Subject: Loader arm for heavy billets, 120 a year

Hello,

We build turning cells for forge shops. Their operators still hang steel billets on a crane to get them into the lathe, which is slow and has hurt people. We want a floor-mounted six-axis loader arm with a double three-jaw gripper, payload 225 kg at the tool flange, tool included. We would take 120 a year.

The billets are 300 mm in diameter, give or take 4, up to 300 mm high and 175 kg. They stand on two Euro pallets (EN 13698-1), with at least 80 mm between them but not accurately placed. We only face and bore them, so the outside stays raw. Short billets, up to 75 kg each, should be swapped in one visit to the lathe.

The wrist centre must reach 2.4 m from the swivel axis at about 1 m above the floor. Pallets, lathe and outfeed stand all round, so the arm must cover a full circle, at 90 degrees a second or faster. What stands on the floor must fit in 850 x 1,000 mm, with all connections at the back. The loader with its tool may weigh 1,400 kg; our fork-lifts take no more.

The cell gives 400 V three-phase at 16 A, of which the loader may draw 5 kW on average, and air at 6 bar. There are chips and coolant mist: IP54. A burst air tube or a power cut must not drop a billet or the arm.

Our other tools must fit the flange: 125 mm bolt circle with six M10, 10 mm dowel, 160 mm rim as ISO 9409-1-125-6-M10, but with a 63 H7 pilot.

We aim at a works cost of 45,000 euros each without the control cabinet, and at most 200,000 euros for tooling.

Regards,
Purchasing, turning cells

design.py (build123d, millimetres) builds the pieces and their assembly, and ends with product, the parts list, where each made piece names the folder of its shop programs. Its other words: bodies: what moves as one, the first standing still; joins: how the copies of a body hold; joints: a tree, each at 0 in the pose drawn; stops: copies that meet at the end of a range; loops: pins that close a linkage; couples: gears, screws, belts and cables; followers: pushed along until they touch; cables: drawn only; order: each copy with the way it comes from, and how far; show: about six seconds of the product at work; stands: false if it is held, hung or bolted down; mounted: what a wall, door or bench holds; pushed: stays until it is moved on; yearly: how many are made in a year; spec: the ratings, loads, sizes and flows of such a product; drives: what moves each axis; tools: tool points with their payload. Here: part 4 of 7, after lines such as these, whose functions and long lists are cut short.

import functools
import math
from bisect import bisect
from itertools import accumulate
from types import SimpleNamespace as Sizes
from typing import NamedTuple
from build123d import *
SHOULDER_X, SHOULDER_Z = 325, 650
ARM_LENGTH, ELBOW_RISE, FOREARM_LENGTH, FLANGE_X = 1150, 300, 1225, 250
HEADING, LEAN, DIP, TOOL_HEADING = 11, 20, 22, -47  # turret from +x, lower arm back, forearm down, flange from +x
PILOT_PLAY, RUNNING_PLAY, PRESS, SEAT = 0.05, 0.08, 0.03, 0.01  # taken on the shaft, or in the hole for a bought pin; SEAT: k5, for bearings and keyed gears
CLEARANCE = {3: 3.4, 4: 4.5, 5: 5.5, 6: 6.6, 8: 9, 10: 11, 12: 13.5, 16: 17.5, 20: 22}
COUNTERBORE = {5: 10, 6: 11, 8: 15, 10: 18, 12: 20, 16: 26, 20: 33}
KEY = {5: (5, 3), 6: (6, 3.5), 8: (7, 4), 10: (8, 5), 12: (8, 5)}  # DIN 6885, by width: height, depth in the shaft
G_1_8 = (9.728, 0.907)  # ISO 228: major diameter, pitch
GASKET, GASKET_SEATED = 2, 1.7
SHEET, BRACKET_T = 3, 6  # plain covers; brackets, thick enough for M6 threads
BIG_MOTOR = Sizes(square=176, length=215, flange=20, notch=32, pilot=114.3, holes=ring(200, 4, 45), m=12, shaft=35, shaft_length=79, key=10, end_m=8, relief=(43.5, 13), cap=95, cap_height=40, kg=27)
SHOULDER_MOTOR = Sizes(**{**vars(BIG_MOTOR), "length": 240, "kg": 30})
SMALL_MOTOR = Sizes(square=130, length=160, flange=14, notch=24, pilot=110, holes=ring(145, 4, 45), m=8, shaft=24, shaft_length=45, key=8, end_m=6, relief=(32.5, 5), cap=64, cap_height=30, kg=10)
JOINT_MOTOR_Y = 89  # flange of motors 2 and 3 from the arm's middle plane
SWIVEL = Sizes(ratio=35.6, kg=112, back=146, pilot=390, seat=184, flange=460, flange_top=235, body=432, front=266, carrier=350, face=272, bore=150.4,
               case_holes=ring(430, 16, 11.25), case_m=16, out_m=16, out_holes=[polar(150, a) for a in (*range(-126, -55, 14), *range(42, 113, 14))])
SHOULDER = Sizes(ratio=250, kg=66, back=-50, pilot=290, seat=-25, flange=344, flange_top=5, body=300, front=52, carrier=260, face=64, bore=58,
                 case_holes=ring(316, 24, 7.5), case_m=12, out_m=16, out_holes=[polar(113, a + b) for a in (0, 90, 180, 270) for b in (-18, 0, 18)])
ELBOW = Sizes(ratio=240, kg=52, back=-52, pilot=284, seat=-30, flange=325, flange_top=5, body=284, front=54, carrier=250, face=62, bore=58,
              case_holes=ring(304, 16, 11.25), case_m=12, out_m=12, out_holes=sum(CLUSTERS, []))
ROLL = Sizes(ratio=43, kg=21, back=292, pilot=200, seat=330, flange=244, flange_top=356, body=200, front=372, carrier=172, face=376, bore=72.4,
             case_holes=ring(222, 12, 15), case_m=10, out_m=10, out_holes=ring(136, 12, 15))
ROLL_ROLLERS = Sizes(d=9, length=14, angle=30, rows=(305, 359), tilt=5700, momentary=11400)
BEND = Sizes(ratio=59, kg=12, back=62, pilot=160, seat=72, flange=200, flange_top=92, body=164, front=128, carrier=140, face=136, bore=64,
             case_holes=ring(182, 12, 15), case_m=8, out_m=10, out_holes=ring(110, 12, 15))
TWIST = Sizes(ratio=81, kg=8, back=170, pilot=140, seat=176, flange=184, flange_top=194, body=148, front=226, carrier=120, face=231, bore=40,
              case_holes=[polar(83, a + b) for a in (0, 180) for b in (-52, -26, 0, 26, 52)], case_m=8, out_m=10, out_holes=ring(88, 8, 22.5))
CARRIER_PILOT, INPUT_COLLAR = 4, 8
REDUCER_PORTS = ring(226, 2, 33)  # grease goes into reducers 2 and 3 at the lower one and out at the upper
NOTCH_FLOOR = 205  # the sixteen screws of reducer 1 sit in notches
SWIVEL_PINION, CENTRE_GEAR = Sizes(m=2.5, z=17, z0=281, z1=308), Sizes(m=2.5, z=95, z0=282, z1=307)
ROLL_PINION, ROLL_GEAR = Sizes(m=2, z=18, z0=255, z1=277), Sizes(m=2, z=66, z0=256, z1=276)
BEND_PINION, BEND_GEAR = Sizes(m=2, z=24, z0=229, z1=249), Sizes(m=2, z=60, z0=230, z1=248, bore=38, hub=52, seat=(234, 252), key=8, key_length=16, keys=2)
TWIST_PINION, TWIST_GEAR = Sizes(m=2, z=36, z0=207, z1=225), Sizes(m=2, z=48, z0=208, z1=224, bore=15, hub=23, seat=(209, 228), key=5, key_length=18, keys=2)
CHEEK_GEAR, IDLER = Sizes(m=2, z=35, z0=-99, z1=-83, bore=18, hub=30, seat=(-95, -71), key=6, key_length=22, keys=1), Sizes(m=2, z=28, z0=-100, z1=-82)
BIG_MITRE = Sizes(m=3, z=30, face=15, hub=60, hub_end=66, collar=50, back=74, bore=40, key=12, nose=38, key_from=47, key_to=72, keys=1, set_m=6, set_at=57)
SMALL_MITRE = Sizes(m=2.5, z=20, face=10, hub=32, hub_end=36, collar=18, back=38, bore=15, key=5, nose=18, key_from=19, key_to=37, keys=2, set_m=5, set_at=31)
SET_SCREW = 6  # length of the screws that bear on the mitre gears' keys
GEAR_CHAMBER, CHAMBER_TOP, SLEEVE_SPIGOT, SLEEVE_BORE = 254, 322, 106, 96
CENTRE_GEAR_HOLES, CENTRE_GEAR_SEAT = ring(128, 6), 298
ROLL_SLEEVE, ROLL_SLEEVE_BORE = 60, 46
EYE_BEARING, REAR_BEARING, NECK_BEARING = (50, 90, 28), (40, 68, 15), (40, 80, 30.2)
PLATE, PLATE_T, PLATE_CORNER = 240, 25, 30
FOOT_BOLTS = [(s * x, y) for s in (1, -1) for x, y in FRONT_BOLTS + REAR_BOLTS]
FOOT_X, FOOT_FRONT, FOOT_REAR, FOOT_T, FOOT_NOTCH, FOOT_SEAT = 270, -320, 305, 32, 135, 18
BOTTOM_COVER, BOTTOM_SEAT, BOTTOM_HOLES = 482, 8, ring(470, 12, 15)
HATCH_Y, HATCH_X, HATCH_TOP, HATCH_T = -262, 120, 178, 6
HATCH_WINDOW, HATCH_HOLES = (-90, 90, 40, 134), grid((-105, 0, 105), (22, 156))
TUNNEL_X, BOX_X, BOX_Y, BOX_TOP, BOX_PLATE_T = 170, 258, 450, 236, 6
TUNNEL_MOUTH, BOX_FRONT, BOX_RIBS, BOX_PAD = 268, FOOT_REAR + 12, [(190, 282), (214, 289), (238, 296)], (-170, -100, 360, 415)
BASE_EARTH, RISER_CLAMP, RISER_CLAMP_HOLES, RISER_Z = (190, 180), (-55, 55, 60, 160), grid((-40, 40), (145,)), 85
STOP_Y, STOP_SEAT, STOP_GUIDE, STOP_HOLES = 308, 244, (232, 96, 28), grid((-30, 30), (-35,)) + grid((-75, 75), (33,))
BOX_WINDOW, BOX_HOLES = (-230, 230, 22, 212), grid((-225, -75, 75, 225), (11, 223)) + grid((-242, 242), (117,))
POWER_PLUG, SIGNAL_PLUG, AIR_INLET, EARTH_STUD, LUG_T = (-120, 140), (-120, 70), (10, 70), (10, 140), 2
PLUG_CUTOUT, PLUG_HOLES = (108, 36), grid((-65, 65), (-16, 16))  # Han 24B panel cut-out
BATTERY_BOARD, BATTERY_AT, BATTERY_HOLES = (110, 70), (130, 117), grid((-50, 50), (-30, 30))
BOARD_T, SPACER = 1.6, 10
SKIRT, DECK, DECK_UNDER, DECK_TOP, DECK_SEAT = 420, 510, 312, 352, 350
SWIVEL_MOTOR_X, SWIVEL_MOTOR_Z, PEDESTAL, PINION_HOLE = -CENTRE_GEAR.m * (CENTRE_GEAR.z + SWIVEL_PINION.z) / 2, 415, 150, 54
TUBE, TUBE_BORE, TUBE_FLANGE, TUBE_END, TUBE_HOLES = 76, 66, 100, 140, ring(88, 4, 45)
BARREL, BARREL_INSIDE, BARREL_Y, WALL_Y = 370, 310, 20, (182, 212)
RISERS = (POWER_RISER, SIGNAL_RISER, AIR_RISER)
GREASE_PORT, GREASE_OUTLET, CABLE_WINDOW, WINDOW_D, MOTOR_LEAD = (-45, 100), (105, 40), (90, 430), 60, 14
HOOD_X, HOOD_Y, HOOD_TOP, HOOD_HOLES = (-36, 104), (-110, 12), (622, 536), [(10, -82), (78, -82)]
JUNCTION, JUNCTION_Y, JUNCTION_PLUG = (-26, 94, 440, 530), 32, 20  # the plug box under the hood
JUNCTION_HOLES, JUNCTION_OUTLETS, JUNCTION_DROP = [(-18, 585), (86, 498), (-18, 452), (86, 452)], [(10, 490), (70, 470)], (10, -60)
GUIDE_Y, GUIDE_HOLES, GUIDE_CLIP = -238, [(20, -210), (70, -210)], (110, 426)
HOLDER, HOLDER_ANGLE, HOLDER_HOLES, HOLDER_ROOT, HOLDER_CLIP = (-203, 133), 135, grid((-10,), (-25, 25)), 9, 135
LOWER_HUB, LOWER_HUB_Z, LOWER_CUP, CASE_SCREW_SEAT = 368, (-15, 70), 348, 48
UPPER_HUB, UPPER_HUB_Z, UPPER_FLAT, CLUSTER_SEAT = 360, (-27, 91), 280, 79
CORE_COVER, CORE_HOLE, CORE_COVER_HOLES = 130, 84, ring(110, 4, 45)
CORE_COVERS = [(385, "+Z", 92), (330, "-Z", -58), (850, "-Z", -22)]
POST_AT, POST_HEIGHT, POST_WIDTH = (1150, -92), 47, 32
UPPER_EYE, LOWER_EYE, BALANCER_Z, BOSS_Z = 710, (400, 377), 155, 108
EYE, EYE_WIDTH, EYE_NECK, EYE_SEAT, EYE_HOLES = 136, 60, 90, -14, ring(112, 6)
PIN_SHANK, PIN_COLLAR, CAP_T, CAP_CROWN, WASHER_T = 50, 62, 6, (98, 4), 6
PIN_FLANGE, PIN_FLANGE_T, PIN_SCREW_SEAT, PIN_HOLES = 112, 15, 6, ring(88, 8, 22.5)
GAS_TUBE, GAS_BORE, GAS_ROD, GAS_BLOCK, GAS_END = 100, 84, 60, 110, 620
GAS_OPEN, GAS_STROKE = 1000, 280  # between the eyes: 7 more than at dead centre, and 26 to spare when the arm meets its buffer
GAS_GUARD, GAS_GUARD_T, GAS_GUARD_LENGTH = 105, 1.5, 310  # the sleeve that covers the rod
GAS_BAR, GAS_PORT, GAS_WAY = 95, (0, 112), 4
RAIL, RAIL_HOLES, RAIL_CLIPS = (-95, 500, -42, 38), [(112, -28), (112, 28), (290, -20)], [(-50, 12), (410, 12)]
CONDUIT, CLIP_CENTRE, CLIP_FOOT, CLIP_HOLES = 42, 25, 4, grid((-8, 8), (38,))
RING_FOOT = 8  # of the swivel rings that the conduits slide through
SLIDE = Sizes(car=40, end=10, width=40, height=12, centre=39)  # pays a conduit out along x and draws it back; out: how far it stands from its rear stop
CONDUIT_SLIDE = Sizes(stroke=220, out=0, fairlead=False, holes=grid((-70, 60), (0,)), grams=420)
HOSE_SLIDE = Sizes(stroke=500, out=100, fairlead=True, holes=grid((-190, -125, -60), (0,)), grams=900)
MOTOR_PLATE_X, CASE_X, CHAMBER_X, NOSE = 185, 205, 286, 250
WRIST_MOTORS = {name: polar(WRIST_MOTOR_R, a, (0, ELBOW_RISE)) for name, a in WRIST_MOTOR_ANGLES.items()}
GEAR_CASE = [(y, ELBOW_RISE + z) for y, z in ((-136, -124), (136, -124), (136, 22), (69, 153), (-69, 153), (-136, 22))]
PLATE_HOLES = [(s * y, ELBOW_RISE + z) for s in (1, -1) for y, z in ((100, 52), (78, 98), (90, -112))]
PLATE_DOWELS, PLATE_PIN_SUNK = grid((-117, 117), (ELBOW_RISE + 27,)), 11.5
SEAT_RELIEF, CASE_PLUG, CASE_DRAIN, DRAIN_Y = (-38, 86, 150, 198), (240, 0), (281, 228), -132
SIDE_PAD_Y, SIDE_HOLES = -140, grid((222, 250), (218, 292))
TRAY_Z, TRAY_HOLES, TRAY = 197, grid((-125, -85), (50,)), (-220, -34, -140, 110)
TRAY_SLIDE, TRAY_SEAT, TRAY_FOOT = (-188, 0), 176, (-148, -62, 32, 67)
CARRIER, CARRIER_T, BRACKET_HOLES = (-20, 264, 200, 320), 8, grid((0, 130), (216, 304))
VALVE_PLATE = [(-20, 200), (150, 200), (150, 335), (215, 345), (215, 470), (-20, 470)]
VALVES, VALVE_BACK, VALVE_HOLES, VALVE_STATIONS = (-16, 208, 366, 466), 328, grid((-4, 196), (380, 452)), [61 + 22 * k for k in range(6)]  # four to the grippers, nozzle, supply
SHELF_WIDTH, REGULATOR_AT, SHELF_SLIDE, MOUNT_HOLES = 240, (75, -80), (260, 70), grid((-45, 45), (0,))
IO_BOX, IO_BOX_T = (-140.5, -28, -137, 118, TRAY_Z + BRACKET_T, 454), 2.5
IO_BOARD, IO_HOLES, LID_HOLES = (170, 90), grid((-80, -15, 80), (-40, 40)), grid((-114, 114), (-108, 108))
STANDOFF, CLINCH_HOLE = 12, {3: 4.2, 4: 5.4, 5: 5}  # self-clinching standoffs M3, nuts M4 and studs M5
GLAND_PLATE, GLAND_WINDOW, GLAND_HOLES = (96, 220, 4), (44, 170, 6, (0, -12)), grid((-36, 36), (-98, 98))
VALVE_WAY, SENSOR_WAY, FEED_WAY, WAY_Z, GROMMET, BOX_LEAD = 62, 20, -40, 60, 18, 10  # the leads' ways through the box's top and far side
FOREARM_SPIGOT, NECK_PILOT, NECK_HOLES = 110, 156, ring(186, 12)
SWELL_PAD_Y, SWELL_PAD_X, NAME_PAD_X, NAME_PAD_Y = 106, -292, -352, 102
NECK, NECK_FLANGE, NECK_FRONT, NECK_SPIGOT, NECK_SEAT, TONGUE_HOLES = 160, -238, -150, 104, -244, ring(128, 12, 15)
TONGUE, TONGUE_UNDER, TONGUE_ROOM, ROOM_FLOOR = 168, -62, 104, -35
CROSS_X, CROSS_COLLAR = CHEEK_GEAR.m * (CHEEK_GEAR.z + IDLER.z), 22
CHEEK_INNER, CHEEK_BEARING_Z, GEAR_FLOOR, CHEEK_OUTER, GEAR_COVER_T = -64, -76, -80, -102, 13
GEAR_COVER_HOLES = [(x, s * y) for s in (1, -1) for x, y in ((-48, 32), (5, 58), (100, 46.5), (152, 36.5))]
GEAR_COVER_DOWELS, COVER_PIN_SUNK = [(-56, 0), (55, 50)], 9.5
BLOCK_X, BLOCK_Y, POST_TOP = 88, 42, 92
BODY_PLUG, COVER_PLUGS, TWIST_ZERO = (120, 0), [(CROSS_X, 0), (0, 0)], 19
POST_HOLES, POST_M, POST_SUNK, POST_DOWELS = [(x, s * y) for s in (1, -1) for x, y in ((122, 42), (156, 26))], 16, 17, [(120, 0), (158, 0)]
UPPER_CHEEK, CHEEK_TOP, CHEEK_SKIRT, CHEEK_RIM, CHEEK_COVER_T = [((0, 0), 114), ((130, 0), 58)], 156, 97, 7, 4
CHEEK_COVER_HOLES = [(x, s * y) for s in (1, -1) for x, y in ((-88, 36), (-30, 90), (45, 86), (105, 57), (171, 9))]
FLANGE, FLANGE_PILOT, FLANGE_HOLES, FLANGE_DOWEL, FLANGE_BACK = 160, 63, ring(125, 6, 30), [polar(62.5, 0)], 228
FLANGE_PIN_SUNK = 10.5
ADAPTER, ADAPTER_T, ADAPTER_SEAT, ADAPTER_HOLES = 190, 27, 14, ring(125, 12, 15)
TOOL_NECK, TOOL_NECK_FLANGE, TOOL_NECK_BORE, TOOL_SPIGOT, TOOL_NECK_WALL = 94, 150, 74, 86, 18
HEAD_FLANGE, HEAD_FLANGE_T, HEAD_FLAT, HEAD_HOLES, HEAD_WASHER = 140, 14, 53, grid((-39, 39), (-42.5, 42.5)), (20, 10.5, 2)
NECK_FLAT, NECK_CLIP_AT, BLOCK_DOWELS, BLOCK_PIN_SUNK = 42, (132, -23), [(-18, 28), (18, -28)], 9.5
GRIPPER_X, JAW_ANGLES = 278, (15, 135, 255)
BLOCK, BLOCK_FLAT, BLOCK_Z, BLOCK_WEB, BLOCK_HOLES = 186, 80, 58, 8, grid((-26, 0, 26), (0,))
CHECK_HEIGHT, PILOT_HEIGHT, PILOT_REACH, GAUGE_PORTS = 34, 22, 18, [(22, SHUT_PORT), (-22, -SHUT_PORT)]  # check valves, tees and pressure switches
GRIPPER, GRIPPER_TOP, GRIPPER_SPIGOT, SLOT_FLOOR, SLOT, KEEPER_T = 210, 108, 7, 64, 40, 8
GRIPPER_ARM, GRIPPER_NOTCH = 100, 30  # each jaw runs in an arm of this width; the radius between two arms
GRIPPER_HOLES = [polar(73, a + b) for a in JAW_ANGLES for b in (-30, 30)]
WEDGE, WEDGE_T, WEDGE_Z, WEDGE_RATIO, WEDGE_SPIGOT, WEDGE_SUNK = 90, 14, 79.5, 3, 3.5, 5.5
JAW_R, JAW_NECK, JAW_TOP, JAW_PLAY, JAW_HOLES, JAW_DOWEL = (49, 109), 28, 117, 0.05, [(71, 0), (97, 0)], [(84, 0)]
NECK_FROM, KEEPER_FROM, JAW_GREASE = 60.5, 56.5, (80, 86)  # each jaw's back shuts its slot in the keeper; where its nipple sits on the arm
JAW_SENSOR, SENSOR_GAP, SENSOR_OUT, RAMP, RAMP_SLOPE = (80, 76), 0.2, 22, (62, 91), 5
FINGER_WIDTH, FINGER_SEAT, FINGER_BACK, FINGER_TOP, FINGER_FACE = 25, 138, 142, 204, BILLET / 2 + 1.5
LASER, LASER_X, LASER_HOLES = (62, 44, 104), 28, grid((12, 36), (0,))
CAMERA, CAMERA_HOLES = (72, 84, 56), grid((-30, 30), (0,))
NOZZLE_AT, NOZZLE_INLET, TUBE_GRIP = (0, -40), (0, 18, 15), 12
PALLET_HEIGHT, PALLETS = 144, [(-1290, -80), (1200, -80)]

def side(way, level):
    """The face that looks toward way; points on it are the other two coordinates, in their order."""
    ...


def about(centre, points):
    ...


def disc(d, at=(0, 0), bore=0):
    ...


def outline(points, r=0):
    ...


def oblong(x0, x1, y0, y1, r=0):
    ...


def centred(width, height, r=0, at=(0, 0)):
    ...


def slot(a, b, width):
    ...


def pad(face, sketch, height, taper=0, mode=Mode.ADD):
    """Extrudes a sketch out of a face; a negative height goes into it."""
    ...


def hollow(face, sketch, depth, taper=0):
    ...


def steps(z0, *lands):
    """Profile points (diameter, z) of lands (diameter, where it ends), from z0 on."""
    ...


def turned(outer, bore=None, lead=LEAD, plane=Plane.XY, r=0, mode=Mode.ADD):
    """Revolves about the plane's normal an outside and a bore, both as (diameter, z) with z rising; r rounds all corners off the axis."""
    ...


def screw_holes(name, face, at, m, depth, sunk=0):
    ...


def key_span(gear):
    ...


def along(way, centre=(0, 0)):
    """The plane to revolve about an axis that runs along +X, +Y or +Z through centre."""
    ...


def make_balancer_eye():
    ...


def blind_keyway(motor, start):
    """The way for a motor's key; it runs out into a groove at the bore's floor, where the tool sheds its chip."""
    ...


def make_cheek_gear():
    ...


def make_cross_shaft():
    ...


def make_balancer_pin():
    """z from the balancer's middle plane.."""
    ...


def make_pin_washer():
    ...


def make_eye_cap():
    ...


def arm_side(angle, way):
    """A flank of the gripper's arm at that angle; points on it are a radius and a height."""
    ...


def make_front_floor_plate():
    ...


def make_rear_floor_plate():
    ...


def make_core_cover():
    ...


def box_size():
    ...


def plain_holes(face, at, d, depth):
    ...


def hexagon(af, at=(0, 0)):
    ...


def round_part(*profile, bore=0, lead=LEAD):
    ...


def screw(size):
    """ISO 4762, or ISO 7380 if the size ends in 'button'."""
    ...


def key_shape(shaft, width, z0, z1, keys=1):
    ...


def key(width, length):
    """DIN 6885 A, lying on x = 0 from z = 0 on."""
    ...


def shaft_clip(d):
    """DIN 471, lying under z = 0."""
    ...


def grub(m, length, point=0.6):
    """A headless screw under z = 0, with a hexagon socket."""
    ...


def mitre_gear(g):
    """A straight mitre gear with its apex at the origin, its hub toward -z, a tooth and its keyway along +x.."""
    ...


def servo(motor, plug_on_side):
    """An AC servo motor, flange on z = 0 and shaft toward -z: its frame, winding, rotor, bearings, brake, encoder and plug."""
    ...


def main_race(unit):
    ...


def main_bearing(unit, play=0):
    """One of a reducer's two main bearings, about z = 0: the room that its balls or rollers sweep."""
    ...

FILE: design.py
def reducer(unit, case_tapped=False, out_through=False):
    """Case, carrier and the two main bearings of a cycloidal reducer; its cranks, discs and pins are not drawn."""
    rear, front = ROLL_ROLLERS.rows if unit is ROLL else (unit.back + 11, unit.front - 11)
    seats = [Pos(0, 0, rear), Pos(0, 0, front) * FLIP]
    with BuildPart() as case:
        turned(steps(unit.back, (unit.pilot - PILOT_PLAY, unit.seat), (unit.flange, unit.flange_top), (unit.body - PILOT_PLAY, unit.front)), steps(unit.back, (unit.carrier + 0.4, unit.front)), lead=1)
        if unit is SHOULDER:
            pad(side("+Z", unit.back), disc(unit.carrier + 4), 2)
        for seat in seats:
            if unit is ROLL:
                add(seat * main_bearing(unit), mode=Mode.SUBTRACT)
            else:
                pad(side("+Z", seat.position.Z - 7), disc(unit.carrier + main_race(unit)), 14, mode=Mode.SUBTRACT)
        plain_holes(side("+Z", unit.flange_top), unit.case_holes, unit.case_m if case_tapped else CLEARANCE[unit.case_m], unit.flange_top - unit.seat)
        if unit is SWIVEL:
            for x, y in unit.case_holes:
                hollow(side("+Z", unit.front), slot((x, y), (1.2 * x, 1.2 * y), 28), unit.front - NOTCH_FLOOR)
    with BuildPart() as carrier:
        lands, bores = [(unit.carrier - PILOT_PLAY, unit.face)], [(unit.bore, unit.face)]
        collar_room = [(unit.bore, unit.flange_top - 0.1), (unit.bore + 10, unit.flange_top + INPUT_COLLAR + 0.1)]
        if unit is SWIVEL:
            lands, bores = [*lands, (GEAR_CHAMBER - PILOT_PLAY, unit.face + 5)], [(TUBE, unit.back + 24), *collar_room, (unit.bore, unit.face + 5)]
        elif unit is ROLL:
            bores = [*collar_room, (unit.bore, unit.face - CARRIER_PILOT - 1), (FOREARM_SPIGOT, unit.face)]
        elif unit in (BEND, TWIST):
            bores = [*collar_room, (unit.bore, unit.face - 8), (0, unit.face)]
        back = unit.back + (3 if unit is SHOULDER else 1)
        turned(steps(back, *lands), list(dict.fromkeys(steps(back, *bores))), lead=1)
        if unit is ROLL:
            add([seat * main_bearing(unit, PILOT_PLAY) for seat in seats], mode=Mode.SUBTRACT)
        if out_through:
            screw_holes("", side("-Z", back), unit.out_holes, unit.out_m, unit.face - back, sunk=5)
        else:
            plain_holes(side("+Z", unit.face), unit.out_holes, unit.out_m, 2.6 * unit.out_m)
        if unit is SHOULDER:
            plain_holes(side("+Z", unit.face), [(x, -y) for x, y in REDUCER_PORTS], 8, unit.face - back)
    return Sizes(case=case.part, carrier=carrier.part, bearing=main_bearing(unit), seats=seats)


def input_collar(unit):
    """The lands of a reducer's input up to the end of the collar that keeps it in the carrier."""
    return (unit.bore - 0.4, unit.flange_top), (unit.bore + 9.6, unit.flange_top + INPUT_COLLAR)


def swivel_input():
    with BuildPart() as sleeve:
        turned(steps(SWIVEL.back + 26, *input_collar(SWIVEL), (SWIVEL.bore - 0.4, CENTRE_GEAR.z0), (SLEEVE_SPIGOT - PILOT_PLAY, CENTRE_GEAR.z0 + 10)), steps(SWIVEL.back + 26, (SLEEVE_BORE, CENTRE_GEAR.z0 + 10)))
        plain_holes(side("+Z", CENTRE_GEAR.z0), CENTRE_GEAR_HOLES, 8, 20)
    return sleeve.part


def joint_input():
    """The input gear of reducers 2 and 3, z from the motor's flange."""
    with BuildPart() as gear:
        turned(steps(14, (SHOULDER.bore - 1, 95), (40, 136)), steps(14, (BIG_MOTOR.shaft, BIG_MOTOR.shaft_length), (CLEARANCE[8], 125), (COUNTERBORE[8], 136)))
        blind_keyway(BIG_MOTOR, 14)
    return gear.part


def roll_input():
    with BuildPart() as sleeve:
        turned(steps(ROLL_GEAR.z0, (ROLL_SLEEVE + 2 * PRESS, ROLL_GEAR.z1), *input_collar(ROLL), (ROLL.bore - 0.4, ROLL.face - 8)), steps(ROLL_GEAR.z0, (ROLL_SLEEVE_BORE, ROLL.face - 8)))
        key_shape(ROLL_SLEEVE, 10, ROLL_GEAR.z0 + 1, ROLL_GEAR.z1 - 1)
    return sleeve.part


def wrist_input(mitre, unit, apex):
    """The input shaft of reducer 5 or 6, in the frame of its mitre gear."""
    (d, z0), (collar, z1) = input_collar(unit)
    with BuildPart() as shaft:
        turned(steps(apex - unit.face + 9, (d, apex - z1), (collar, apex - z0), (d, apex - unit.back - 14), (mitre.collar + 2, -mitre.back), (mitre.bore + SEAT, -mitre.nose)))
        key_shape(mitre.bore, mitre.key, -mitre.key_to, -mitre.key_from, mitre.keys)
    return shaft.part


def gas_spring(length):
    """Cylinder, rod and guard along z, between eyes at 0 and length."""
    block_end, rod_end, piston = EYE_NECK + 45, length - EYE_NECK, GAS_END - 40 - GAS_OPEN + length
    shoulder = rod_end - 6  # the eye clamps the guard's floor against it
    with BuildPart() as cylinder:
        turned(steps(EYE_NECK - 24, (24, EYE_NECK), (GAS_TUBE, GAS_END)), steps(EYE_NECK - 24, (0, block_end + 10), (GAS_BORE, GAS_END - 40), (GAS_ROD + 0.1, GAS_END)), lead=1)
        pad(side("+Z", EYE_NECK), centred(GAS_BLOCK, GAS_BLOCK, 6), block_end - EYE_NECK)
        lug_x, lug_y = RAIL_HOLES[2]
        pad(side("+Y", 38), centred(24, 30, 4, (lug_y, lug_x)), GAS_BLOCK / 2 - 38)
        plain_holes(side("+Y", GAS_BLOCK / 2), [(y, x) for x, y in RAIL_HOLES], 6, 12)
        for d, depth in ((G_1_8[0], 8), (GAS_WAY, GAS_BLOCK / 2)):
            plain_holes(side("+X", GAS_BLOCK / 2), [GAS_PORT], d, depth)
        plain_holes(side("+Z", block_end + 10), [(0, 0)], 2 * GAS_WAY, block_end + 10 + GAS_WAY - GAS_PORT[1])
    with BuildPart() as guard:
        mouth = rod_end - GAS_GUARD_LENGTH
        turned(steps(mouth, (GAS_GUARD, rod_end)), steps(mouth, (GAS_GUARD - 2 * GAS_GUARD_T, shoulder), (24.5, rod_end)))
    with BuildPart() as rod:
        turned(steps(piston - 30, (GAS_BORE - 0.1, piston), (GAS_ROD, shoulder), (24, rod_end + 24)), lead=1)
    return cylinder.part, rod.part, guard.part


@functools.cache
def conduit_clip():
    """A two-screw holder for corrugated conduit, which runs along x."""
    with BuildPart() as part:
        pad(side("+X", -15), disc(2 * CLIP_CENTRE, (0, CLIP_CENTRE)), 30)
        pad(side("+Z", 0), oblong(-15, 15, 2, 48, 1), CLIP_FOOT)
        pad(side("+X", -15), disc(CONDUIT + 1, (0, CLIP_CENTRE)), 30, mode=Mode.SUBTRACT)
        plain_holes(side("+Z", CLIP_FOOT), CLIP_HOLES, CLEARANCE[6], CLIP_FOOT)
    return part.part

@functools.cache
def swivel_ring():
    """Foot and ring of a smooth guide that turns about z while the conduit slides through it."""
    with BuildPart() as foot:
        pad(side("+Z", 0), oblong(-15, 15, -15, 48, 4), RING_FOOT)
        turned(steps(0, (18.2, 3.1), (12.1, RING_FOOT)), lead=0, mode=Mode.SUBTRACT)
        plain_holes(side("+Z", RING_FOOT), CLIP_HOLES, CLEARANCE[6], RING_FOOT)
    with BuildPart() as hoop:
        turned(steps(0.5, (18, 3), (12, RING_FOOT + 0.1), (20, RING_FOOT + 4)), lead=0)
        across = along("+X", (0, RING_FOOT + CLIP_CENTRE + 1))
        turned(steps(-12, (2 * CLIP_CENTRE + 1, 12)), plane=across)
        turned([(CONDUIT + 6, -12), (CONDUIT + 2, -6), (CONDUIT + 2, 6), (CONDUIT + 6, 12)], lead=0, plane=across, mode=Mode.SUBTRACT)
    return foot.part, hoop.part


def carriage_x(unit):
    return unit.out - unit.stroke / 2


def hose_slide(unit):
    """Rail and carriage."""
    half, w, h, rest = (unit.stroke + SLIDE.car) / 2, SLIDE.width / 2, SLIDE.height, carriage_x(unit)
    dovetail = lambda play: outline([(6 - w - play, 0), (w - 6 + play, 0), (w + play, h + play), (-w - play, h + play)])
    with BuildPart() as rail:
        pad(side("+X", -half), dovetail(0), 2 * half)
        for x in (-half - SLIDE.end, half):
            pad(side("+X", x), oblong(-w, w, 0, h + 4), SLIDE.end)
        if unit.fairlead:
            pad(side("+X", half), disc(2 * CLIP_CENTRE + 4, (0, SLIDE.centre)), SLIDE.end)
            turned([(CONDUIT + 2, half), (CONDUIT + 2, half + 4), (CONDUIT + 6, half + SLIDE.end)], lead=0, plane=along("+X", (0, SLIDE.centre)), mode=Mode.SUBTRACT)
        screw_holes("", side("+Z", h), unit.holes, 6, h, sunk=7)
    with BuildPart() as carriage:
        back = side("+X", rest - SLIDE.car / 2)
        pad(back, oblong(-w - 6, w + 6, 1, h + 6, 2), SLIDE.car)
        pad(back, disc(2 * CLIP_CENTRE, (0, SLIDE.centre)), SLIDE.car)
        for room in (dovetail(0.1), disc(CONDUIT + 1, (0, SLIDE.centre))):
            pad(back, room, SLIDE.car, mode=Mode.SUBTRACT)
    return rail.part, carriage.part


def riser_clamp():
    """Split: it takes the risers' pull and twist off the panel plugs.."""
    front = side("+Y", TUNNEL_MOUTH + 20)
    with BuildPart() as clamp:
        pad(front, oblong(*RISER_CLAMP, 6), -20)
        for riser in RISERS:
            plain_holes(front, [(riser.held, RISER_Z)], riser.d, 20)
        plain_holes(front, RISER_CLAMP_HOLES, CLEARANCE[6], 20)
    return clamp.part


def junction_box():
    """Joins the risers to the leads of the six motors, each by a keyed plug."""
    x0, x1, z0, z1 = JUNCTION
    back = side("+Y", HOOD_Y[0] + BRACKET_T)
    with BuildPart() as case:
        pad(back, oblong(*JUNCTION, 6), JUNCTION_Y - HOOD_Y[0] - BRACKET_T)
        pad(back, oblong(x0, x0 + 16, z1 - 10, JUNCTION_HOLES[0][1] + 8, 4), 12)
        for d, at in [*((riser.d, riser.lane) for riser in RISERS), (MOTOR_LEAD, JUNCTION_DROP)]:
            pad(side("-Z", z0), disc(d + 6, at), JUNCTION_PLUG)
        for d, at in zip((CONDUIT, MOTOR_LEAD), JUNCTION_OUTLETS):
            pad(side("+Y", JUNCTION_Y), disc(d + 10, at), JUNCTION_PLUG - 6)
        plain_holes(side("-Y", HOOD_Y[0] + BRACKET_T), JUNCTION_HOLES, 5, 9)
    return case.part


@functools.cache
def fitting(m, thread, af, nut, *crown, bore=0):
    """A screw-in part on z = 0: its thread, its hexagon, and the round lands above it."""
    with BuildPart() as part:
        turned(steps(-thread, (m, 0), (af - 1, nut), *crown), lead=0.4)
        pad(side("+Z", 0), hexagon(af), nut)
        if bore:
            top = crown[-1][1] if crown else nut
            plain_holes(side("+Z", top), [(0, 0)], bore, top + thread)
    return part.part


@functools.cache
def spacer(m, length, af, stud=0):
    """A hexagon post, tapped at its top; its foot has a stud or is tapped too."""
    with BuildPart() as part:
        pad(side("+Z", 0), hexagon(af), length)
        plain_holes(side("+Z", length), [(0, 0)], m, 2.4 * m)
        if stud:
            turned(steps(-stud, (m, 0)), lead=0.4)
        else:
            plain_holes(side("-Z", 0), [(0, 0)], m, 2.4 * m)
    return part.part


@functools.cache
def piloted_fitting():
    """The outside of a check valve or a tee in a G1/8 port: a 6 tube on top, and a 4 tube from -x that lets the one open the other.."""
    with BuildPart() as part:
        add(fitting(9.728, 6, 14, 10, (16, CHECK_HEIGHT), bore=6))
        turned(steps(-PILOT_REACH, (10, -5)), plane=along("+X", (0, PILOT_HEIGHT)))
        plain_holes(side("-X", -PILOT_REACH), [(0, PILOT_HEIGHT)], 4, TUBE_GRIP)
    return part.part


def blow_nozzle():
    with BuildPart() as nozzle:
        add(fitting(8, 6, 12, 8, (12, 22), (8, 56), (5, 70)))
        turned(steps(0, (11, NOZZLE_INLET[1])), plane=along("+Y", (0, NOZZLE_INLET[2])))
        for d, depth in ((6, TUBE_GRIP), (2, NOZZLE_INLET[1] + 1)):
            plain_holes(side("+Y", NOZZLE_INLET[1]), [(0, NOZZLE_INLET[2])], d, depth)
        plain_holes(side("+Z", 70), [(0, 0)], 2, 70 - NOZZLE_INLET[2])
    return nozzle.part


def cable_bush():
    """Split rubber: it holds the three risers where they leave the cable tube."""
    top = DECK_SEAT + 10
    with BuildPart() as bush:
        turned(steps(DECK_SEAT - 10, (TUBE_BORE + 0.6, DECK_SEAT + 6), (TUBE, top)), lead=0)
        for riser in RISERS:
            plain_holes(side("+Z", top), [riser.lane], riser.d, 20)
    return bush.part


def window_bush():
    """Split rubber round motor 2's lead, where it passes the turret's upright."""
    return round_part(*steps(-16, (WINDOW_D + 0.6, 0), (WINDOW_D + 10, 3)), bore=MOTOR_LEAD, lead=0)


@functools.cache
def grommet():
    with BuildPart() as part:
        turned(steps(-IO_BOX_T - 3, (GROMMET + 5, -IO_BOX_T), (GROMMET + 0.2, 0), (GROMMET + 5, 3)), steps(-IO_BOX_T - 3, (BOX_LEAD, 3)), lead=0)
    return part.part


def panel_plug():
    with BuildPart() as plug:
        pad(side("+Z", 0), centred(146, 46, 4), 4)
        pad(side("+Z", -20), centred(PLUG_CUTOUT[0] - 1, PLUG_CUTOUT[1] - 1, 4), 20)
        pad(side("+Z", 4), centred(120, 42, 5), 24)
        hollow(side("+Z", 28), centred(110, 32, 3), 14)
        plain_holes(side("+Z", 4), PLUG_HOLES, CLEARANCE[4], 4)
    return plug.part


def valve_terminal():
    """In the valve bracket's x and y, standing on z = 0."""
    x0, x1, y0, y1 = VALVES
    with BuildPart() as valves:
        pad(side("+Z", 0), oblong(x0 - 2, x1 + 6, VALVE_BACK, y1 + 2, 4), 3)  # its mounting plate
        pad(side("+Z", 0), oblong(x0, x1, y0, y1, 3), 14)
        pad(side("+Z", 14), oblong(x0 + 22, VALVE_STATIONS[0] - 16, y0 + 2, y1 - 2, 4), 26)
        for x in VALVE_STATIONS:
            pad(side("+Z", 14), oblong(x - 10, x + 10, y0 + 28, y1 - 2, 2), 22)
        plain_holes(side("+Z", 14), VALVE_HOLES, CLEARANCE[5], 14)
        plain_holes(side("+Z", 14), valve_ports(), 9.728, 9)
    return valves.part


def valve_ports():
    return [(x, VALVES[2] + 13) for x in VALVE_STATIONS]


def regulator():
    with BuildPart() as unit:
        pad(side("+Z", 0), centred(110, 44, 6), 4)
        pad(side("+Z", 4), centred(66, 44, 6), 49)
        turned(steps(53, (40, 66), (32, 92)), lead=3)
        turned(steps(-40, (38, -20)), lead=2, plane=along("+Y", (0, 30)))
        plain_holes(side("+Z", 4), MOUNT_HOLES, CLEARANCE[6], 4)
    return unit.part


def sensor_case(size, at, holes, lens):
    """A boxed sensor on z = 0 with two sunk screws and a raised window."""
    width, height, depth = size
    with BuildPart() as case:
        pad(side("+Z", 0), centred(width, height, 6, at), depth)
        chamfer(case.faces().sort_by(Axis.Z)[-1].edges(), 3)
        pad(side("+Z", depth), lens, 3)
        screw_holes("", side("+Z", depth + 3), holes, 6, depth + 3, sunk=depth - 8)
    return case.part


def pallet():
    with BuildPart() as wood:
        for x, width in ((-350, 100), (0, 100), (350, 100)):
            pad(side("+Z", 0), centred(width, 1200, at=(x, 0)), 22)
            for y in (-527.5, 0, 527.5):
                pad(side("+Z", 22), centred(width, 145, at=(x, y)), 78)
        for y in (-527.5, 0, 527.5):
            pad(side("+Z", 100), centred(800, 145, at=(0, y)), 22)
        for x in (-350, -175, 0, 175, 350):
            pad(side("+Z", 122), centred(100, 1200, at=(x, 0)), PALLET_HEIGHT - 122)
    return wood.part


# ================================================================ where everything stands, with a billet lifted above the right pallet
def frame(origin, z, x):
    return Plane(origin, x_dir=x, z_dir=z).location


def toward(place, way):
    """A direction of a frame, in the product."""
    return (place * Pos(way)).position - place.position


X, Y, Z = Vector(1, 0, 0), Vector(0, 1, 0), Vector(0, 0, 1)
ALONG_X, FLIP, SQUEEZED = Plane.YZ.location, Rot(X=180), Pos(0, 0, (GASKET_SEATED - GASKET) / 2)
BASE = Pos(0, 0, PLATE_T)
TURRET = BASE * Rot(Z=HEADING)
ARM = TURRET * Pos(SHOULDER_X, 0, SHOULDER_Z) * Rot(Y=-LEAN) * frame((0, 0, 0), -Y, Z)
ARM_TOP = ARM * Pos(ARM_LENGTH, 0, 0)
HOUSING = Pos(ARM_TOP.position) * Rot(Z=HEADING) * Rot(Y=DIP)
SWING = math.radians(HEADING - TOOL_HEADING)
ROLL_ANGLE = -math.degrees(math.atan2(math.cos(SWING) * math.sin(math.radians(DIP)), math.sin(SWING)))
BEND_ANGLE = -math.degrees(math.acos(math.cos(SWING) * math.cos(math.radians(DIP))))
FORE = HOUSING * Pos(FOREARM_LENGTH, 0, ELBOW_RISE) * Rot(X=ROLL_ANGLE)
WRIST = FORE * Rot(Z=BEND_ANGLE)
TOOL = Pos((WRIST * Pos(FLANGE_X, 0, 0)).position) * Rot(Z=TOOL_HEADING)
HAND = TOOL * Pos(GRIPPER_X, 0, 0)
GRIPPERS = {"upper": HAND, "lower": HAND * FLIP}
JAWS = {f"{name} jaw {k + 1}": place * Rot(Z=a) for name, place in GRIPPERS.items() for k, a in enumerate(JAW_ANGLES)}
TOP_PIN, BOTTOM_PIN = (ARM * Pos(UPPER_EYE, 0, BALANCER_Z)).position, (TURRET * Pos(LOWER_EYE[0], -BALANCER_Z, LOWER_EYE[1])).position
BALANCER, BALANCER_LENGTH = frame(TOP_PIN, toward(ARM, Z), BOTTOM_PIN - TOP_PIN), (BOTTOM_PIN - TOP_PIN).length
FILL_PORT = BALANCER * ALONG_X * side("+X", GAS_BLOCK / 2).spots([GAS_PORT])[0]
EYES = [BALANCER, BALANCER * Pos(BALANCER_LENGTH, 0, 0) * Rot(Z=180)]
PINS = [frame(TOP_PIN, toward(ARM, Z), toward(ARM, X)), frame(BOTTOM_PIN, toward(ARM, Z), toward(TURRET, X))]

# Reducers: the frame of each case, then of each carrier.
AT_SHOULDER, AT_ELBOW = TURRET * frame((SHOULDER_X, 0, SHOULDER_Z), Y, X), HOUSING * frame((0, 0, 0), -Y, X)
AT_ROLL, AT_FOREARM, AT_FLANGE = HOUSING * Pos(0, 0, ELBOW_RISE) * ALONG_X, FORE * Pos(-FOREARM_LENGTH, 0, 0) * ALONG_X, TOOL * Pos(-FLANGE_X, 0, 0) * ALONG_X
REDUCERS = {"Swivel": (SWIVEL, BASE, TURRET), "Shoulder": (SHOULDER, ARM * FLIP, AT_SHOULDER), "Elbow": (ELBOW, AT_ELBOW, ARM_TOP),
            "Roll": (ROLL, AT_ROLL, AT_FOREARM), "Bend": (BEND, FORE, WRIST), "Twist": (TWIST, WRIST * ALONG_X, AT_FLANGE)}


def spur_mate(place, gear, mate, centre):
    """The frame of a spur gear that meshes with the one at place; centre: where its axis meets the same plane."""
    x, y, _ = (place.inverse() * Pos(centre)).position
    line = math.degrees(math.atan2(y, x))
    return place * Pos(x, y) * Rot(Z=line + 180 + (180 + line * gear.z) / mate.z)


def mitre_pair(place, first, second, gear):
    """Frames of two mitre gears in mesh at place, their teeth facing along first and second."""
    return place * frame((0, 0, 0), first, -second), place * frame((0, 0, 0), second, -first) * Rot(Z=180 / gear.z)


def mitre_mate(place, facing, gear):
    """The frame of the mitre gear that meshes with the one at place, its teeth facing that way."""
    square = frame(place.position, toward(place, Z), -facing)
    angle = toward(square, X).get_signed_angle(toward(place, X), toward(place, Z))
    return frame(place.position, facing, -toward(place, Z)) * Rot(Z=180 / gear.z - angle)


BEND_DRIVER, BEND_DRIVEN = mitre_pair(FORE, X, -Z, BIG_MITRE)
CROSS_2, TWIST_INPUT = mitre_pair(WRIST * Pos(CROSS_X, 0, 0), Z, -X, SMALL_MITRE)
IDLER_AT = spur_mate(CROSS_2, CHEEK_GEAR, IDLER, (WRIST * Pos(CROSS_X / 2, 0, 0)).position)
CROSS_1 = spur_mate(IDLER_AT, IDLER, CHEEK_GEAR, WRIST.position) * Rot(Z=-8 * 360 / CHEEK_GEAR.z)  # its set screw toward the neck's opening
TWIST_DRIVER = mitre_mate(CROSS_1, toward(FORE, X), SMALL_MITRE)
BEND_SHAFT, TWIST_SHAFT = (place * Pos(0, 0, -FOREARM_LENGTH) for place in (BEND_DRIVER, TWIST_DRIVER))
MITRES = [(place, BIG_MITRE) for place in (BEND_DRIVER, BEND_DRIVEN)] + [(place, SMALL_MITRE) for place in (TWIST_DRIVER, CROSS_1, CROSS_2, TWIST_INPUT)]
CLIPPED_GEARS = [(TWIST_SHAFT, TWIST_GEAR), (BEND_SHAFT, BEND_GEAR), (CROSS_1, CHEEK_GEAR), (CROSS_2, CHEEK_GEAR)]
BIG_MOTORS = [TURRET * Pos(SWIVEL_MOTOR_X, 0, SWIVEL_MOTOR_Z) * Rot(Z=-90), AT_SHOULDER * Pos(0, 0, JOINT_MOTOR_Y) * Rot(Z=90),
              HOUSING * frame((0, JOINT_MOTOR_Y, 0), Y, Z)]
SMALL_MOTORS = [HOUSING * frame((MOTOR_PLATE_X, *at), -X, Y) for at in WRIST_MOTORS.values()]
SWIVEL_DRIVER = spur_mate(TURRET, CENTRE_GEAR, SWIVEL_PINION, (TURRET * Pos(SWIVEL_MOTOR_X, 0, 0)).position) * Pos(0, 0, SWIVEL_MOTOR_Z) * FLIP
WRIST_DRIVERS = [spur_mate(shaft, gear, pinion, (HOUSING * Pos(0, *at)).position) * Pos(0, 0, MOTOR_PLATE_X) for shaft, gear, pinion, at in
                 zip((AT_ROLL, BEND_SHAFT, TWIST_SHAFT), (ROLL_GEAR, BEND_GEAR, TWIST_GEAR), (ROLL_PINION, BEND_PINION, TWIST_PINION), WRIST_MOTORS.values())]
BIG_DRIVERS = [SWIVEL_DRIVER, BIG_MOTORS[1] * FLIP, BIG_MOTORS[2] * FLIP]

# Covers, brackets and what they carry.
HATCH, REAR = BASE * frame((0, HATCH_Y, 0), -Y, X), BASE * frame((0, BOX_Y, 0), Y, -X)
CONNECTORS = REAR * Pos(0, 0, GASKET_SEATED)
BOTTOM, STOP_AT = BASE * Pos(0, 0, BOTTOM_SEAT) * FLIP, BASE * Pos(0, STOP_Y, STOP_SEAT)
EARTH_AT = BASE * frame((BASE_EARTH[0], BOX_FRONT, BASE_EARTH[1]), Y, X)
BATTERY = CONNECTORS * Pos(*BATTERY_AT, -SPACER) * FLIP
HOOD, GUIDE_AT = (TURRET * frame((0, y + BRACKET_T, 0), -Y, X) for y in (HOOD_Y[0], GUIDE_Y))
HOLDER_AT = TURRET * Pos(*HOLDER, DECK_SEAT) * Rot(Z=HOLDER_ANGLE)
COVER_AT = [ARM * side(way, level).spots([(x, 0)])[0] for x, way, level in CORE_COVERS]
POST, RAIL_AT = ARM * Pos(*POST_AT, UPPER_HUB_Z[1]) * Rot(Z=-LEAN), BALANCER * Pos(0, 0, GAS_BLOCK / 2)
CARRIER_AT = HOUSING * frame((0, SIDE_PAD_Y, 0), -Y, X)
BRACKET_AT = CARRIER_AT * Pos(0, 0, CARRIER_T)
VALVES_AT, SHELF = BRACKET_AT * Pos(0, 0, BRACKET_T), HOUSING * Pos(0, 0, VALVE_PLATE[4][1] + 2 * BRACKET_T)
TRAY_AT = HOUSING * Pos(0, 0, TRAY_Z)
IO_AT = HOUSING * frame((IO_BOX[1], (IO_BOX[2] + IO_BOX[3]) / 2, (IO_BOX[4] + IO_BOX[5]) / 2), -X, -Y)
IO_RIM, IO_BOARD_AT = IO_AT * Pos(0, 0, box_size()[2]), IO_AT * Pos(0, 0, STANDOFF)
CABLE_WAYS = [*(IO_AT * frame((x, box_size()[1] / 2, WAY_Z), Y, X) for x in (VALVE_WAY, SENSOR_WAY)), IO_AT * frame((-box_size()[0] / 2, FEED_WAY, WAY_Z), -X, Y)]
IO_SIDE = IO_AT * frame((box_size()[0] / 2, 0, box_size()[2] / 2), X, -Z)
IO_LID, GLANDS = (place * Pos(0, 0, GASKET_SEATED) for place in (IO_RIM, IO_SIDE))
WINDOW = TURRET * frame((CABLE_WINDOW[0], WALL_Y[1], CABLE_WINDOW[1]), Y, X)
GREASE_PLUGS = [place * face.sunk(0.5).spots([at])[0] for place, face, at in (
    (HOUSING, side("+Z", GEAR_CASE[3][1]), CASE_PLUG), (FORE, side("+Y", TONGUE / 2), (0, 0)), (WRIST, side("+Y", BLOCK_Y), BODY_PLUG),
    (WRIST, side("-Z", CHEEK_OUTER - GEAR_COVER_T), COVER_PLUGS[0]), (FORE, side("-Y", -TONGUE / 2), (0, 0)), (HOUSING, side("-Y", DRAIN_Y), CASE_DRAIN),
    *[(HOUSING, side("+Y", JOINT_MOTOR_Y), at) for at in REDUCER_PORTS], (TURRET, side("+Z", DECK_TOP), GREASE_OUTLET),
    *[(TURRET, side("+Y", JOINT_MOTOR_Y), at) for at in about((SHOULDER_X, SHOULDER_Z), REDUCER_PORTS)],
    (WRIST, side("-Y", -BLOCK_Y), BODY_PLUG), (WRIST, side("-Z", CHEEK_OUTER - GEAR_COVER_T), COVER_PLUGS[1]))]
JAW_NIPPLES = [place * arm_side(angle, "+Y").spots([JAW_GREASE])[0] for place in GRIPPERS.values() for angle in JAW_ANGLES]
JAW_SENSORS, SENSOR_THREAD = [place * arm_side(JAW_ANGLES[-1], "-Y").spots([JAW_SENSOR])[0] for place in GRIPPERS.values()], (GRIPPER_ARM - SLOT) / 2 - SENSOR_GAP
NEAR_FLAT, FRONT_FLAT = HAND * frame((0, -BLOCK_FLAT, 0), -Y, X), HAND * frame((BLOCK_FLAT, 0, 0), X, Y)
NOZZLE = FRONT_FLAT * Pos(NOZZLE_AT) * Rot(Z=-90)
TOOL_POST = TOOL * frame((NECK_CLIP_AT[0], NECK_FLAT, NECK_CLIP_AT[1]), Y, -X)
CLIPS = {"holder": HOLDER_AT * frame((HOLDER_ROOT + BRACKET_T, 0, HOLDER_CLIP), -X, Y),
         "guide": GUIDE_AT * Pos(GUIDE_CLIP) * FLIP, "rail 1": RAIL_AT * Pos(*RAIL_CLIPS[1], BRACKET_T) * Rot(Z=180), "rail 2": RAIL_AT * Pos(*RAIL_CLIPS[0], BRACKET_T) * Rot(Z=180),
         "tool": TOOL_POST * Pos(0, 0, POST_HEIGHT)}
CLIP_SCREWS = {"holder": ("M6x10", "turret"), "guide": ("M6x10", "turret"), "rail 1": ("M6x10", "balancer"), "rail 2": ("M6x10", "balancer"), "tool": ("M6x60", "tool")}
# The conduit over the elbow and the hose over the wrist each run from a fixed clip through a swivel ring to a slide, which pays out what the joints ask for.
RINGS = {"conduit": POST * Pos(0, 0, POST_HEIGHT), "hose": FORE * frame((SWELL_PAD_X, SWELL_PAD_Y, -10), Y, -X)}
HOOPS = {"conduit": RINGS["conduit"], "hose": RINGS["hose"] * Rot(Z=22)}
RING_SCREWS = {"conduit": ("M6x65", "lower arm"), "hose": ("M6x16", "forearm")}
SLIDES = {"conduit": TRAY_AT * Pos(*TRAY_SLIDE, BRACKET_T) * Rot(Z=-90), "hose": SHELF * Pos(SHELF_SLIDE)}
SLIDE_UNITS = {"conduit": CONDUIT_SLIDE, "hose": HOSE_SLIDE}


def on(place, level, points, way="+Z"):
    return [place * spot for spot in side(way, level).spots(points)]


def pin_pair(place, face, points):
    """Frames of a dowel and its diamond pin, x along the line between them."""
    first, second = (place * spot for spot in face.spots(points))
    return [frame(spot.position, toward(spot, Z), second.position - first.position) for spot in (first, second)]


PLATE_PINS = pin_pair(HOUSING, side("-X", CASE_X).sunk(PLATE_PIN_SUNK), PLATE_DOWELS)
COVER_PINS = pin_pair(WRIST, side("-Z", CHEEK_OUTER).sunk(COVER_PIN_SUNK), GEAR_COVER_DOWELS)
BLOCK_PINS = pin_pair(HAND, side("-X", -BLOCK_FLAT).sunk(BLOCK_PIN_SUNK), BLOCK_DOWELS)
CENTRE = [(0, 0)]
FLANGE_PIN = pin_pair(AT_FLANGE, side("+Z", FLANGE_X).sunk(FLANGE_PIN_SUNK), CENTRE + FLANGE_DOWEL)[1]  # the pilot places the tool
ROTORS = ("swivel rotor", "shoulder rotor", "elbow rotor", "roll rotor", "bend rotor", "twist rotor")
# Socket screws are of class 12.9; all threads take medium thread-locker, and the flanges round the gear rooms liquid gasket: neither is drawn
SCREWS = {  # what they hold: size, body, places
    "foot": ("M20x40", "base", on(BASE, FOOT_SEAT, FOOT_BOLTS)),
    "bottom cover": ("M5x12 button", "base", on(BOTTOM, GASKET_SEATED + SHEET, BOTTOM_HOLES)),
    "stop guide": ("M12x30", "base", on(STOP_AT, STOP_GUIDE[2] - 13, STOP_HOLES)),
    "riser clamp": ("M6x30", "base", on(BASE, TUNNEL_MOUTH + 20, RISER_CLAMP_HOLES, "+Y")),
    "base earth": ("M6x12", "base", on(EARTH_AT, LUG_T, CENTRE)),
    "swivel case": ("M16x50", "base", on(BASE, NOTCH_FLOOR, SWIVEL.case_holes)),
    "hatch": ("M6x16 button", "base", on(HATCH, GASKET_SEATED + HATCH_T, HATCH_HOLES)),
    "connector plate": ("M6x16 button", "base", on(CONNECTORS, BOX_PLATE_T, BOX_HOLES)),
    "plugs": ("M4x10", "base", on(CONNECTORS, BOX_PLATE_T + 4, about(POWER_PLUG, PLUG_HOLES) + about(SIGNAL_PLUG, PLUG_HOLES))),
    "earth": ("M6x8", "base", on(CONNECTORS, -LUG_T, [EARTH_STUD], "-Z")),
    "battery board": ("M3x6", "base", on(BATTERY, BOARD_T, BATTERY_HOLES)),
    "centre gear": ("M8x30", "centre gear", on(TURRET, CENTRE_GEAR_SEAT, CENTRE_GEAR_HOLES)),
    "swivel carrier": ("M16x110", "turret", on(TURRET, DECK_SEAT, SWIVEL.out_holes)),
    "cable tube": ("M5x16", "turret", on(TURRET, DECK_SEAT + 6, TUBE_HOLES)),
    "hood": ("M8x20", "turret", on(TURRET, DECK_SEAT + BRACKET_T, HOOD_HOLES)),
    "junction box": ("M5x12 button", "turret", on(HOOD, BRACKET_T, JUNCTION_HOLES)),
    "guide": ("M8x20", "turret", on(TURRET, DECK_SEAT + BRACKET_T, GUIDE_HOLES)),
    "holder": ("M8x20", "turret", on(HOLDER_AT, BRACKET_T, HOLDER_HOLES)),
    "shoulder carrier": ("M16x60", "turret", on(AT_SHOULDER, JOINT_MOTOR_Y, SHOULDER.out_holes)),
    "shoulder case": ("M12x50", "lower arm", on(ARM, CASE_SCREW_SEAT, SHOULDER.case_holes)),
    **{f"core cover {k + 1}": ("M5x10 button", "lower arm", on(place, SHEET, CORE_COVER_HOLES)) for k, place in enumerate(COVER_AT)},
    "upper pin flange": ("M8x20", "lower arm", on(PINS[0], BOSS_Z - BALANCER_Z + PIN_SCREW_SEAT, PIN_HOLES)),
    "lower pin flange": ("M8x20", "turret", on(PINS[1], BOSS_Z - BALANCER_Z + PIN_SCREW_SEAT, PIN_HOLES)),
    "upper pin": ("M12x25", "lower arm", on(EYES[0], EYE_SEAT + EYE_BEARING[2] + WASHER_T, CENTRE)),
    "lower pin": ("M12x25", "turret", on(EYES[1], EYE_SEAT + EYE_BEARING[2] + WASHER_T, CENTRE)),
    "upper cap": ("M6x16 button", "balancer", on(EYES[0], EYE_WIDTH / 2 + CAP_T, EYE_HOLES)),
    "lower cap": ("M6x16 button", "balancer rod", on(EYES[1], EYE_WIDTH / 2 + CAP_T, EYE_HOLES)),
    "rail": ("M6x16 button", "balancer", on(RAIL_AT, BRACKET_T, RAIL_HOLES)),
    "elbow carrier": ("M12x45", "lower arm", on(ARM_TOP, CLUSTER_SEAT, ELBOW.out_holes)),
    "elbow case": ("M12x55", "elbow housing", on(AT_ELBOW, ELBOW.flange_top, ELBOW.case_holes)),
    **{f"motor {k + 1}": ("M12x40", body, on(BIG_MOTORS[k], BIG_MOTOR.flange, BIG_MOTOR.holes)) for k, body in enumerate(("turret", "turret", "elbow housing"))},
    **{f"motor {k + 4}": ("M8x30", "elbow housing", on(place, SMALL_MOTOR.flange, SMALL_MOTOR.holes)) for k, place in enumerate(SMALL_MOTORS)},
    **{f"pinion {k + 1}": (size, ROTORS[k], on(place, seat, CENTRE)) for k, (size, seat, place) in
       enumerate(zip(("M8x60", "M8x60", "M8x60", "M6x50", "M6x25", "M6x16"), (125, 125, 125, 85, 57, 50), BIG_DRIVERS + WRIST_DRIVERS))},
    "motor plate": ("M8x25", "elbow housing", on(HOUSING, MOTOR_PLATE_X + 9, PLATE_HOLES, "-X")),
    "roll case": ("M10x45", "elbow housing", on(AT_ROLL, ROLL.flange_top, ROLL.case_holes)),
    "valve carrier": ("M8x20", "elbow housing", on(CARRIER_AT, CARRIER_T, SIDE_HOLES)),
    "valve bracket": ("M8x14", "elbow housing", on(BRACKET_AT, BRACKET_T, BRACKET_HOLES)),
    "valves": ("M5x20", "elbow housing", on(VALVES_AT, 14, VALVE_HOLES)),
    "regulator": ("M6x10", "elbow housing", on(SHELF, 4, about(REGULATOR_AT, MOUNT_HOLES))),
    "box": ("M8x40", "elbow housing", on(TRAY_AT, BRACKET_T + IO_BOX_T, TRAY_HOLES)),
    "I/O board": ("M3x6", "elbow housing", on(IO_BOARD_AT, BOARD_T, IO_HOLES)),
    "lid": ("M5x12 button", "elbow housing", on(IO_LID, IO_BOX_T, LID_HOLES)),
    "gland plate": ("M4x12", "elbow housing", on(GLANDS, BRACKET_T, GLAND_HOLES)),
    "roll carrier": ("M10x100", "forearm", on(AT_FOREARM, ROLL.back + 6, ROLL.out_holes, "-Z")),
    "neck": ("M10x40", "forearm", on(FORE, NECK_FLANGE, NECK_HOLES, "+X")),
    "wrist base": ("M10x110", "forearm", on(FORE, NECK_SEAT, TONGUE_HOLES, "-X")),
    "bend case": ("M8x35", "forearm", on(FORE, BEND.flange_top, BEND.case_holes)),
    "bend carrier": ("M10x30", "wrist", on(WRIST, CHEEK_TOP - 11, BEND.out_holes)),
    "cheek": ("M16x70", "wrist", on(WRIST, CHEEK_TOP - POST_SUNK, POST_HOLES)),
    "cheek cover": ("M5x12 button", "wrist", on(WRIST, CHEEK_TOP + CHEEK_COVER_T, CHEEK_COVER_HOLES)),
    "gear cover": ("M5x22 button", "wrist", on(WRIST, CHEEK_OUTER - GEAR_COVER_T, GEAR_COVER_HOLES, "-Z")),
    "twist case": ("M8x30", "wrist", on(WRIST, TWIST.flange_top, TWIST.case_holes, "+X")),
    "flange": ("M10x30", "tool", on(AT_FLANGE, FLANGE_X - 11, TWIST.out_holes)),
    "adapter": ("M10x30", "tool", on(TOOL, ADAPTER_SEAT, FLANGE_HOLES, "+X")),

    "tool neck": ("M8x30", "tool", on(TOOL, ADAPTER_T + 14, ADAPTER_HOLES, "+X")),
    "centre block": ("M12x40", "tool", on(HAND, -BLOCK_FLAT - TOOL_NECK_WALL, BLOCK_HOLES, "-X")),
    "head flange": ("M10x30", "tool", on(HAND, -BLOCK_FLAT - HEAD_FLANGE_T - HEAD_WASHER[2], HEAD_HOLES, "-X")),
    **{f"{name} gripper": ("M10x80", "tool", on(place, GRIPPER_TOP + KEEPER_T, GRIPPER_HOLES)) for name, place in GRIPPERS.items()},
    **{f"{name} wedge": ("M10x25 button", f"{name} piston", on(place, WEDGE_Z + WEDGE_T / 2 - WEDGE_SUNK, CENTRE)) for name, place in GRIPPERS.items()},
    **{name: ("M10x40 button", name, on(place, FINGER_SEAT, JAW_HOLES)) for name, place in JAWS.items()},
    "laser": ("M6x20", "tool", on(NEAR_FLAT, 11, LASER_HOLES)),
    "camera": ("M6x20", "tool", on(FRONT_FLAT, 11, CAMERA_HOLES)),
    **{f"{name} clip": (size, body, on(CLIPS[name], CLIP_FOOT, CLIP_HOLES)) for name, (size, body) in CLIP_SCREWS.items()},
    **{f"{name} ring": (size, body, on(RINGS[name], RING_FOOT, CLIP_HOLES)) for name, (size, body) in RING_SCREWS.items()},
    **{f"{name} slide": ("M6x12", "elbow housing", on(place, SLIDE.height - 7, SLIDE_UNITS[name].holes)) for name, place in SLIDES.items()},
}


def screws(size):
    return [place * screw(size) for kind, _, places in SCREWS.values() if kind == size for place in places]


def seated_keys(shaft, gear, z0, z1):
    return [shaft * Rot(Z=180 * k) * Pos((gear.bore + SEAT) / 2 - KEY[gear.key][1], 0, z0) * key(gear.key, z1 - z0) for k in range(gear.keys)]


def mitre_keys(place, gear):
    return seated_keys(place, gear, -gear.key_to, -gear.key_from)


def gear_keys(shaft, gear):
    return seated_keys(shaft, gear, *key_span(gear))


def set_screw(place, gear):
    """It bears on the key."""
    height, depth = KEY[gear.key]
    return place * frame(((gear.bore + SEAT) / 2 - depth + height + SET_SCREW, 0, -gear.set_at), X, Y) * grub(gear.set_m, SET_SCREW)


def gear_clip(shaft, gear):
    return shaft * Pos(0, 0, gear.seat[0]) * shaft_clip(gear.bore)


if __name__ == "__main__":
    big, long, small = servo(BIG_MOTOR, True), servo(SHOULDER_MOTOR, True), servo(SMALL_MOTOR, False)
    units = {name: reducer(unit, unit is SHOULDER, unit is ROLL) for name, (unit, _, _) in REDUCERS.items()}
    cases, carriers = ({name: places[k] * getattr(units[name], part) for name, places in REDUCERS.items()} for k, part in ((1, "case"), (2, "carrier")))
    mains = {name: [places[1] * seat * units[name].bearing for seat in units[name].seats] for name, places in REDUCERS.items()}
    cylinder, rod, guard = gas_spring(BALANCER_LENGTH)
    (short_rail, short_carriage), (long_rail, long_carriage) = hose_slide(CONDUIT_SLIDE), hose_slide(HOSE_SLIDE)
    front_plate, rear_plate, core_cover = make_front_floor_plate(), make_rear_floor_plate(), make_core_cover()
    eye, eye_cap, pin, pin_washer = make_balancer_eye(), make_eye_cap(), make_balancer_pin(), make_pin_washer()
    cross_shaft, cheek_gear, big_mitre, small_mitre, input_gear = make_cross_shaft(), make_cheek_gear(), mitre_gear(BIG_MITRE), mitre_gear(SMALL_MITRE), joint_input()
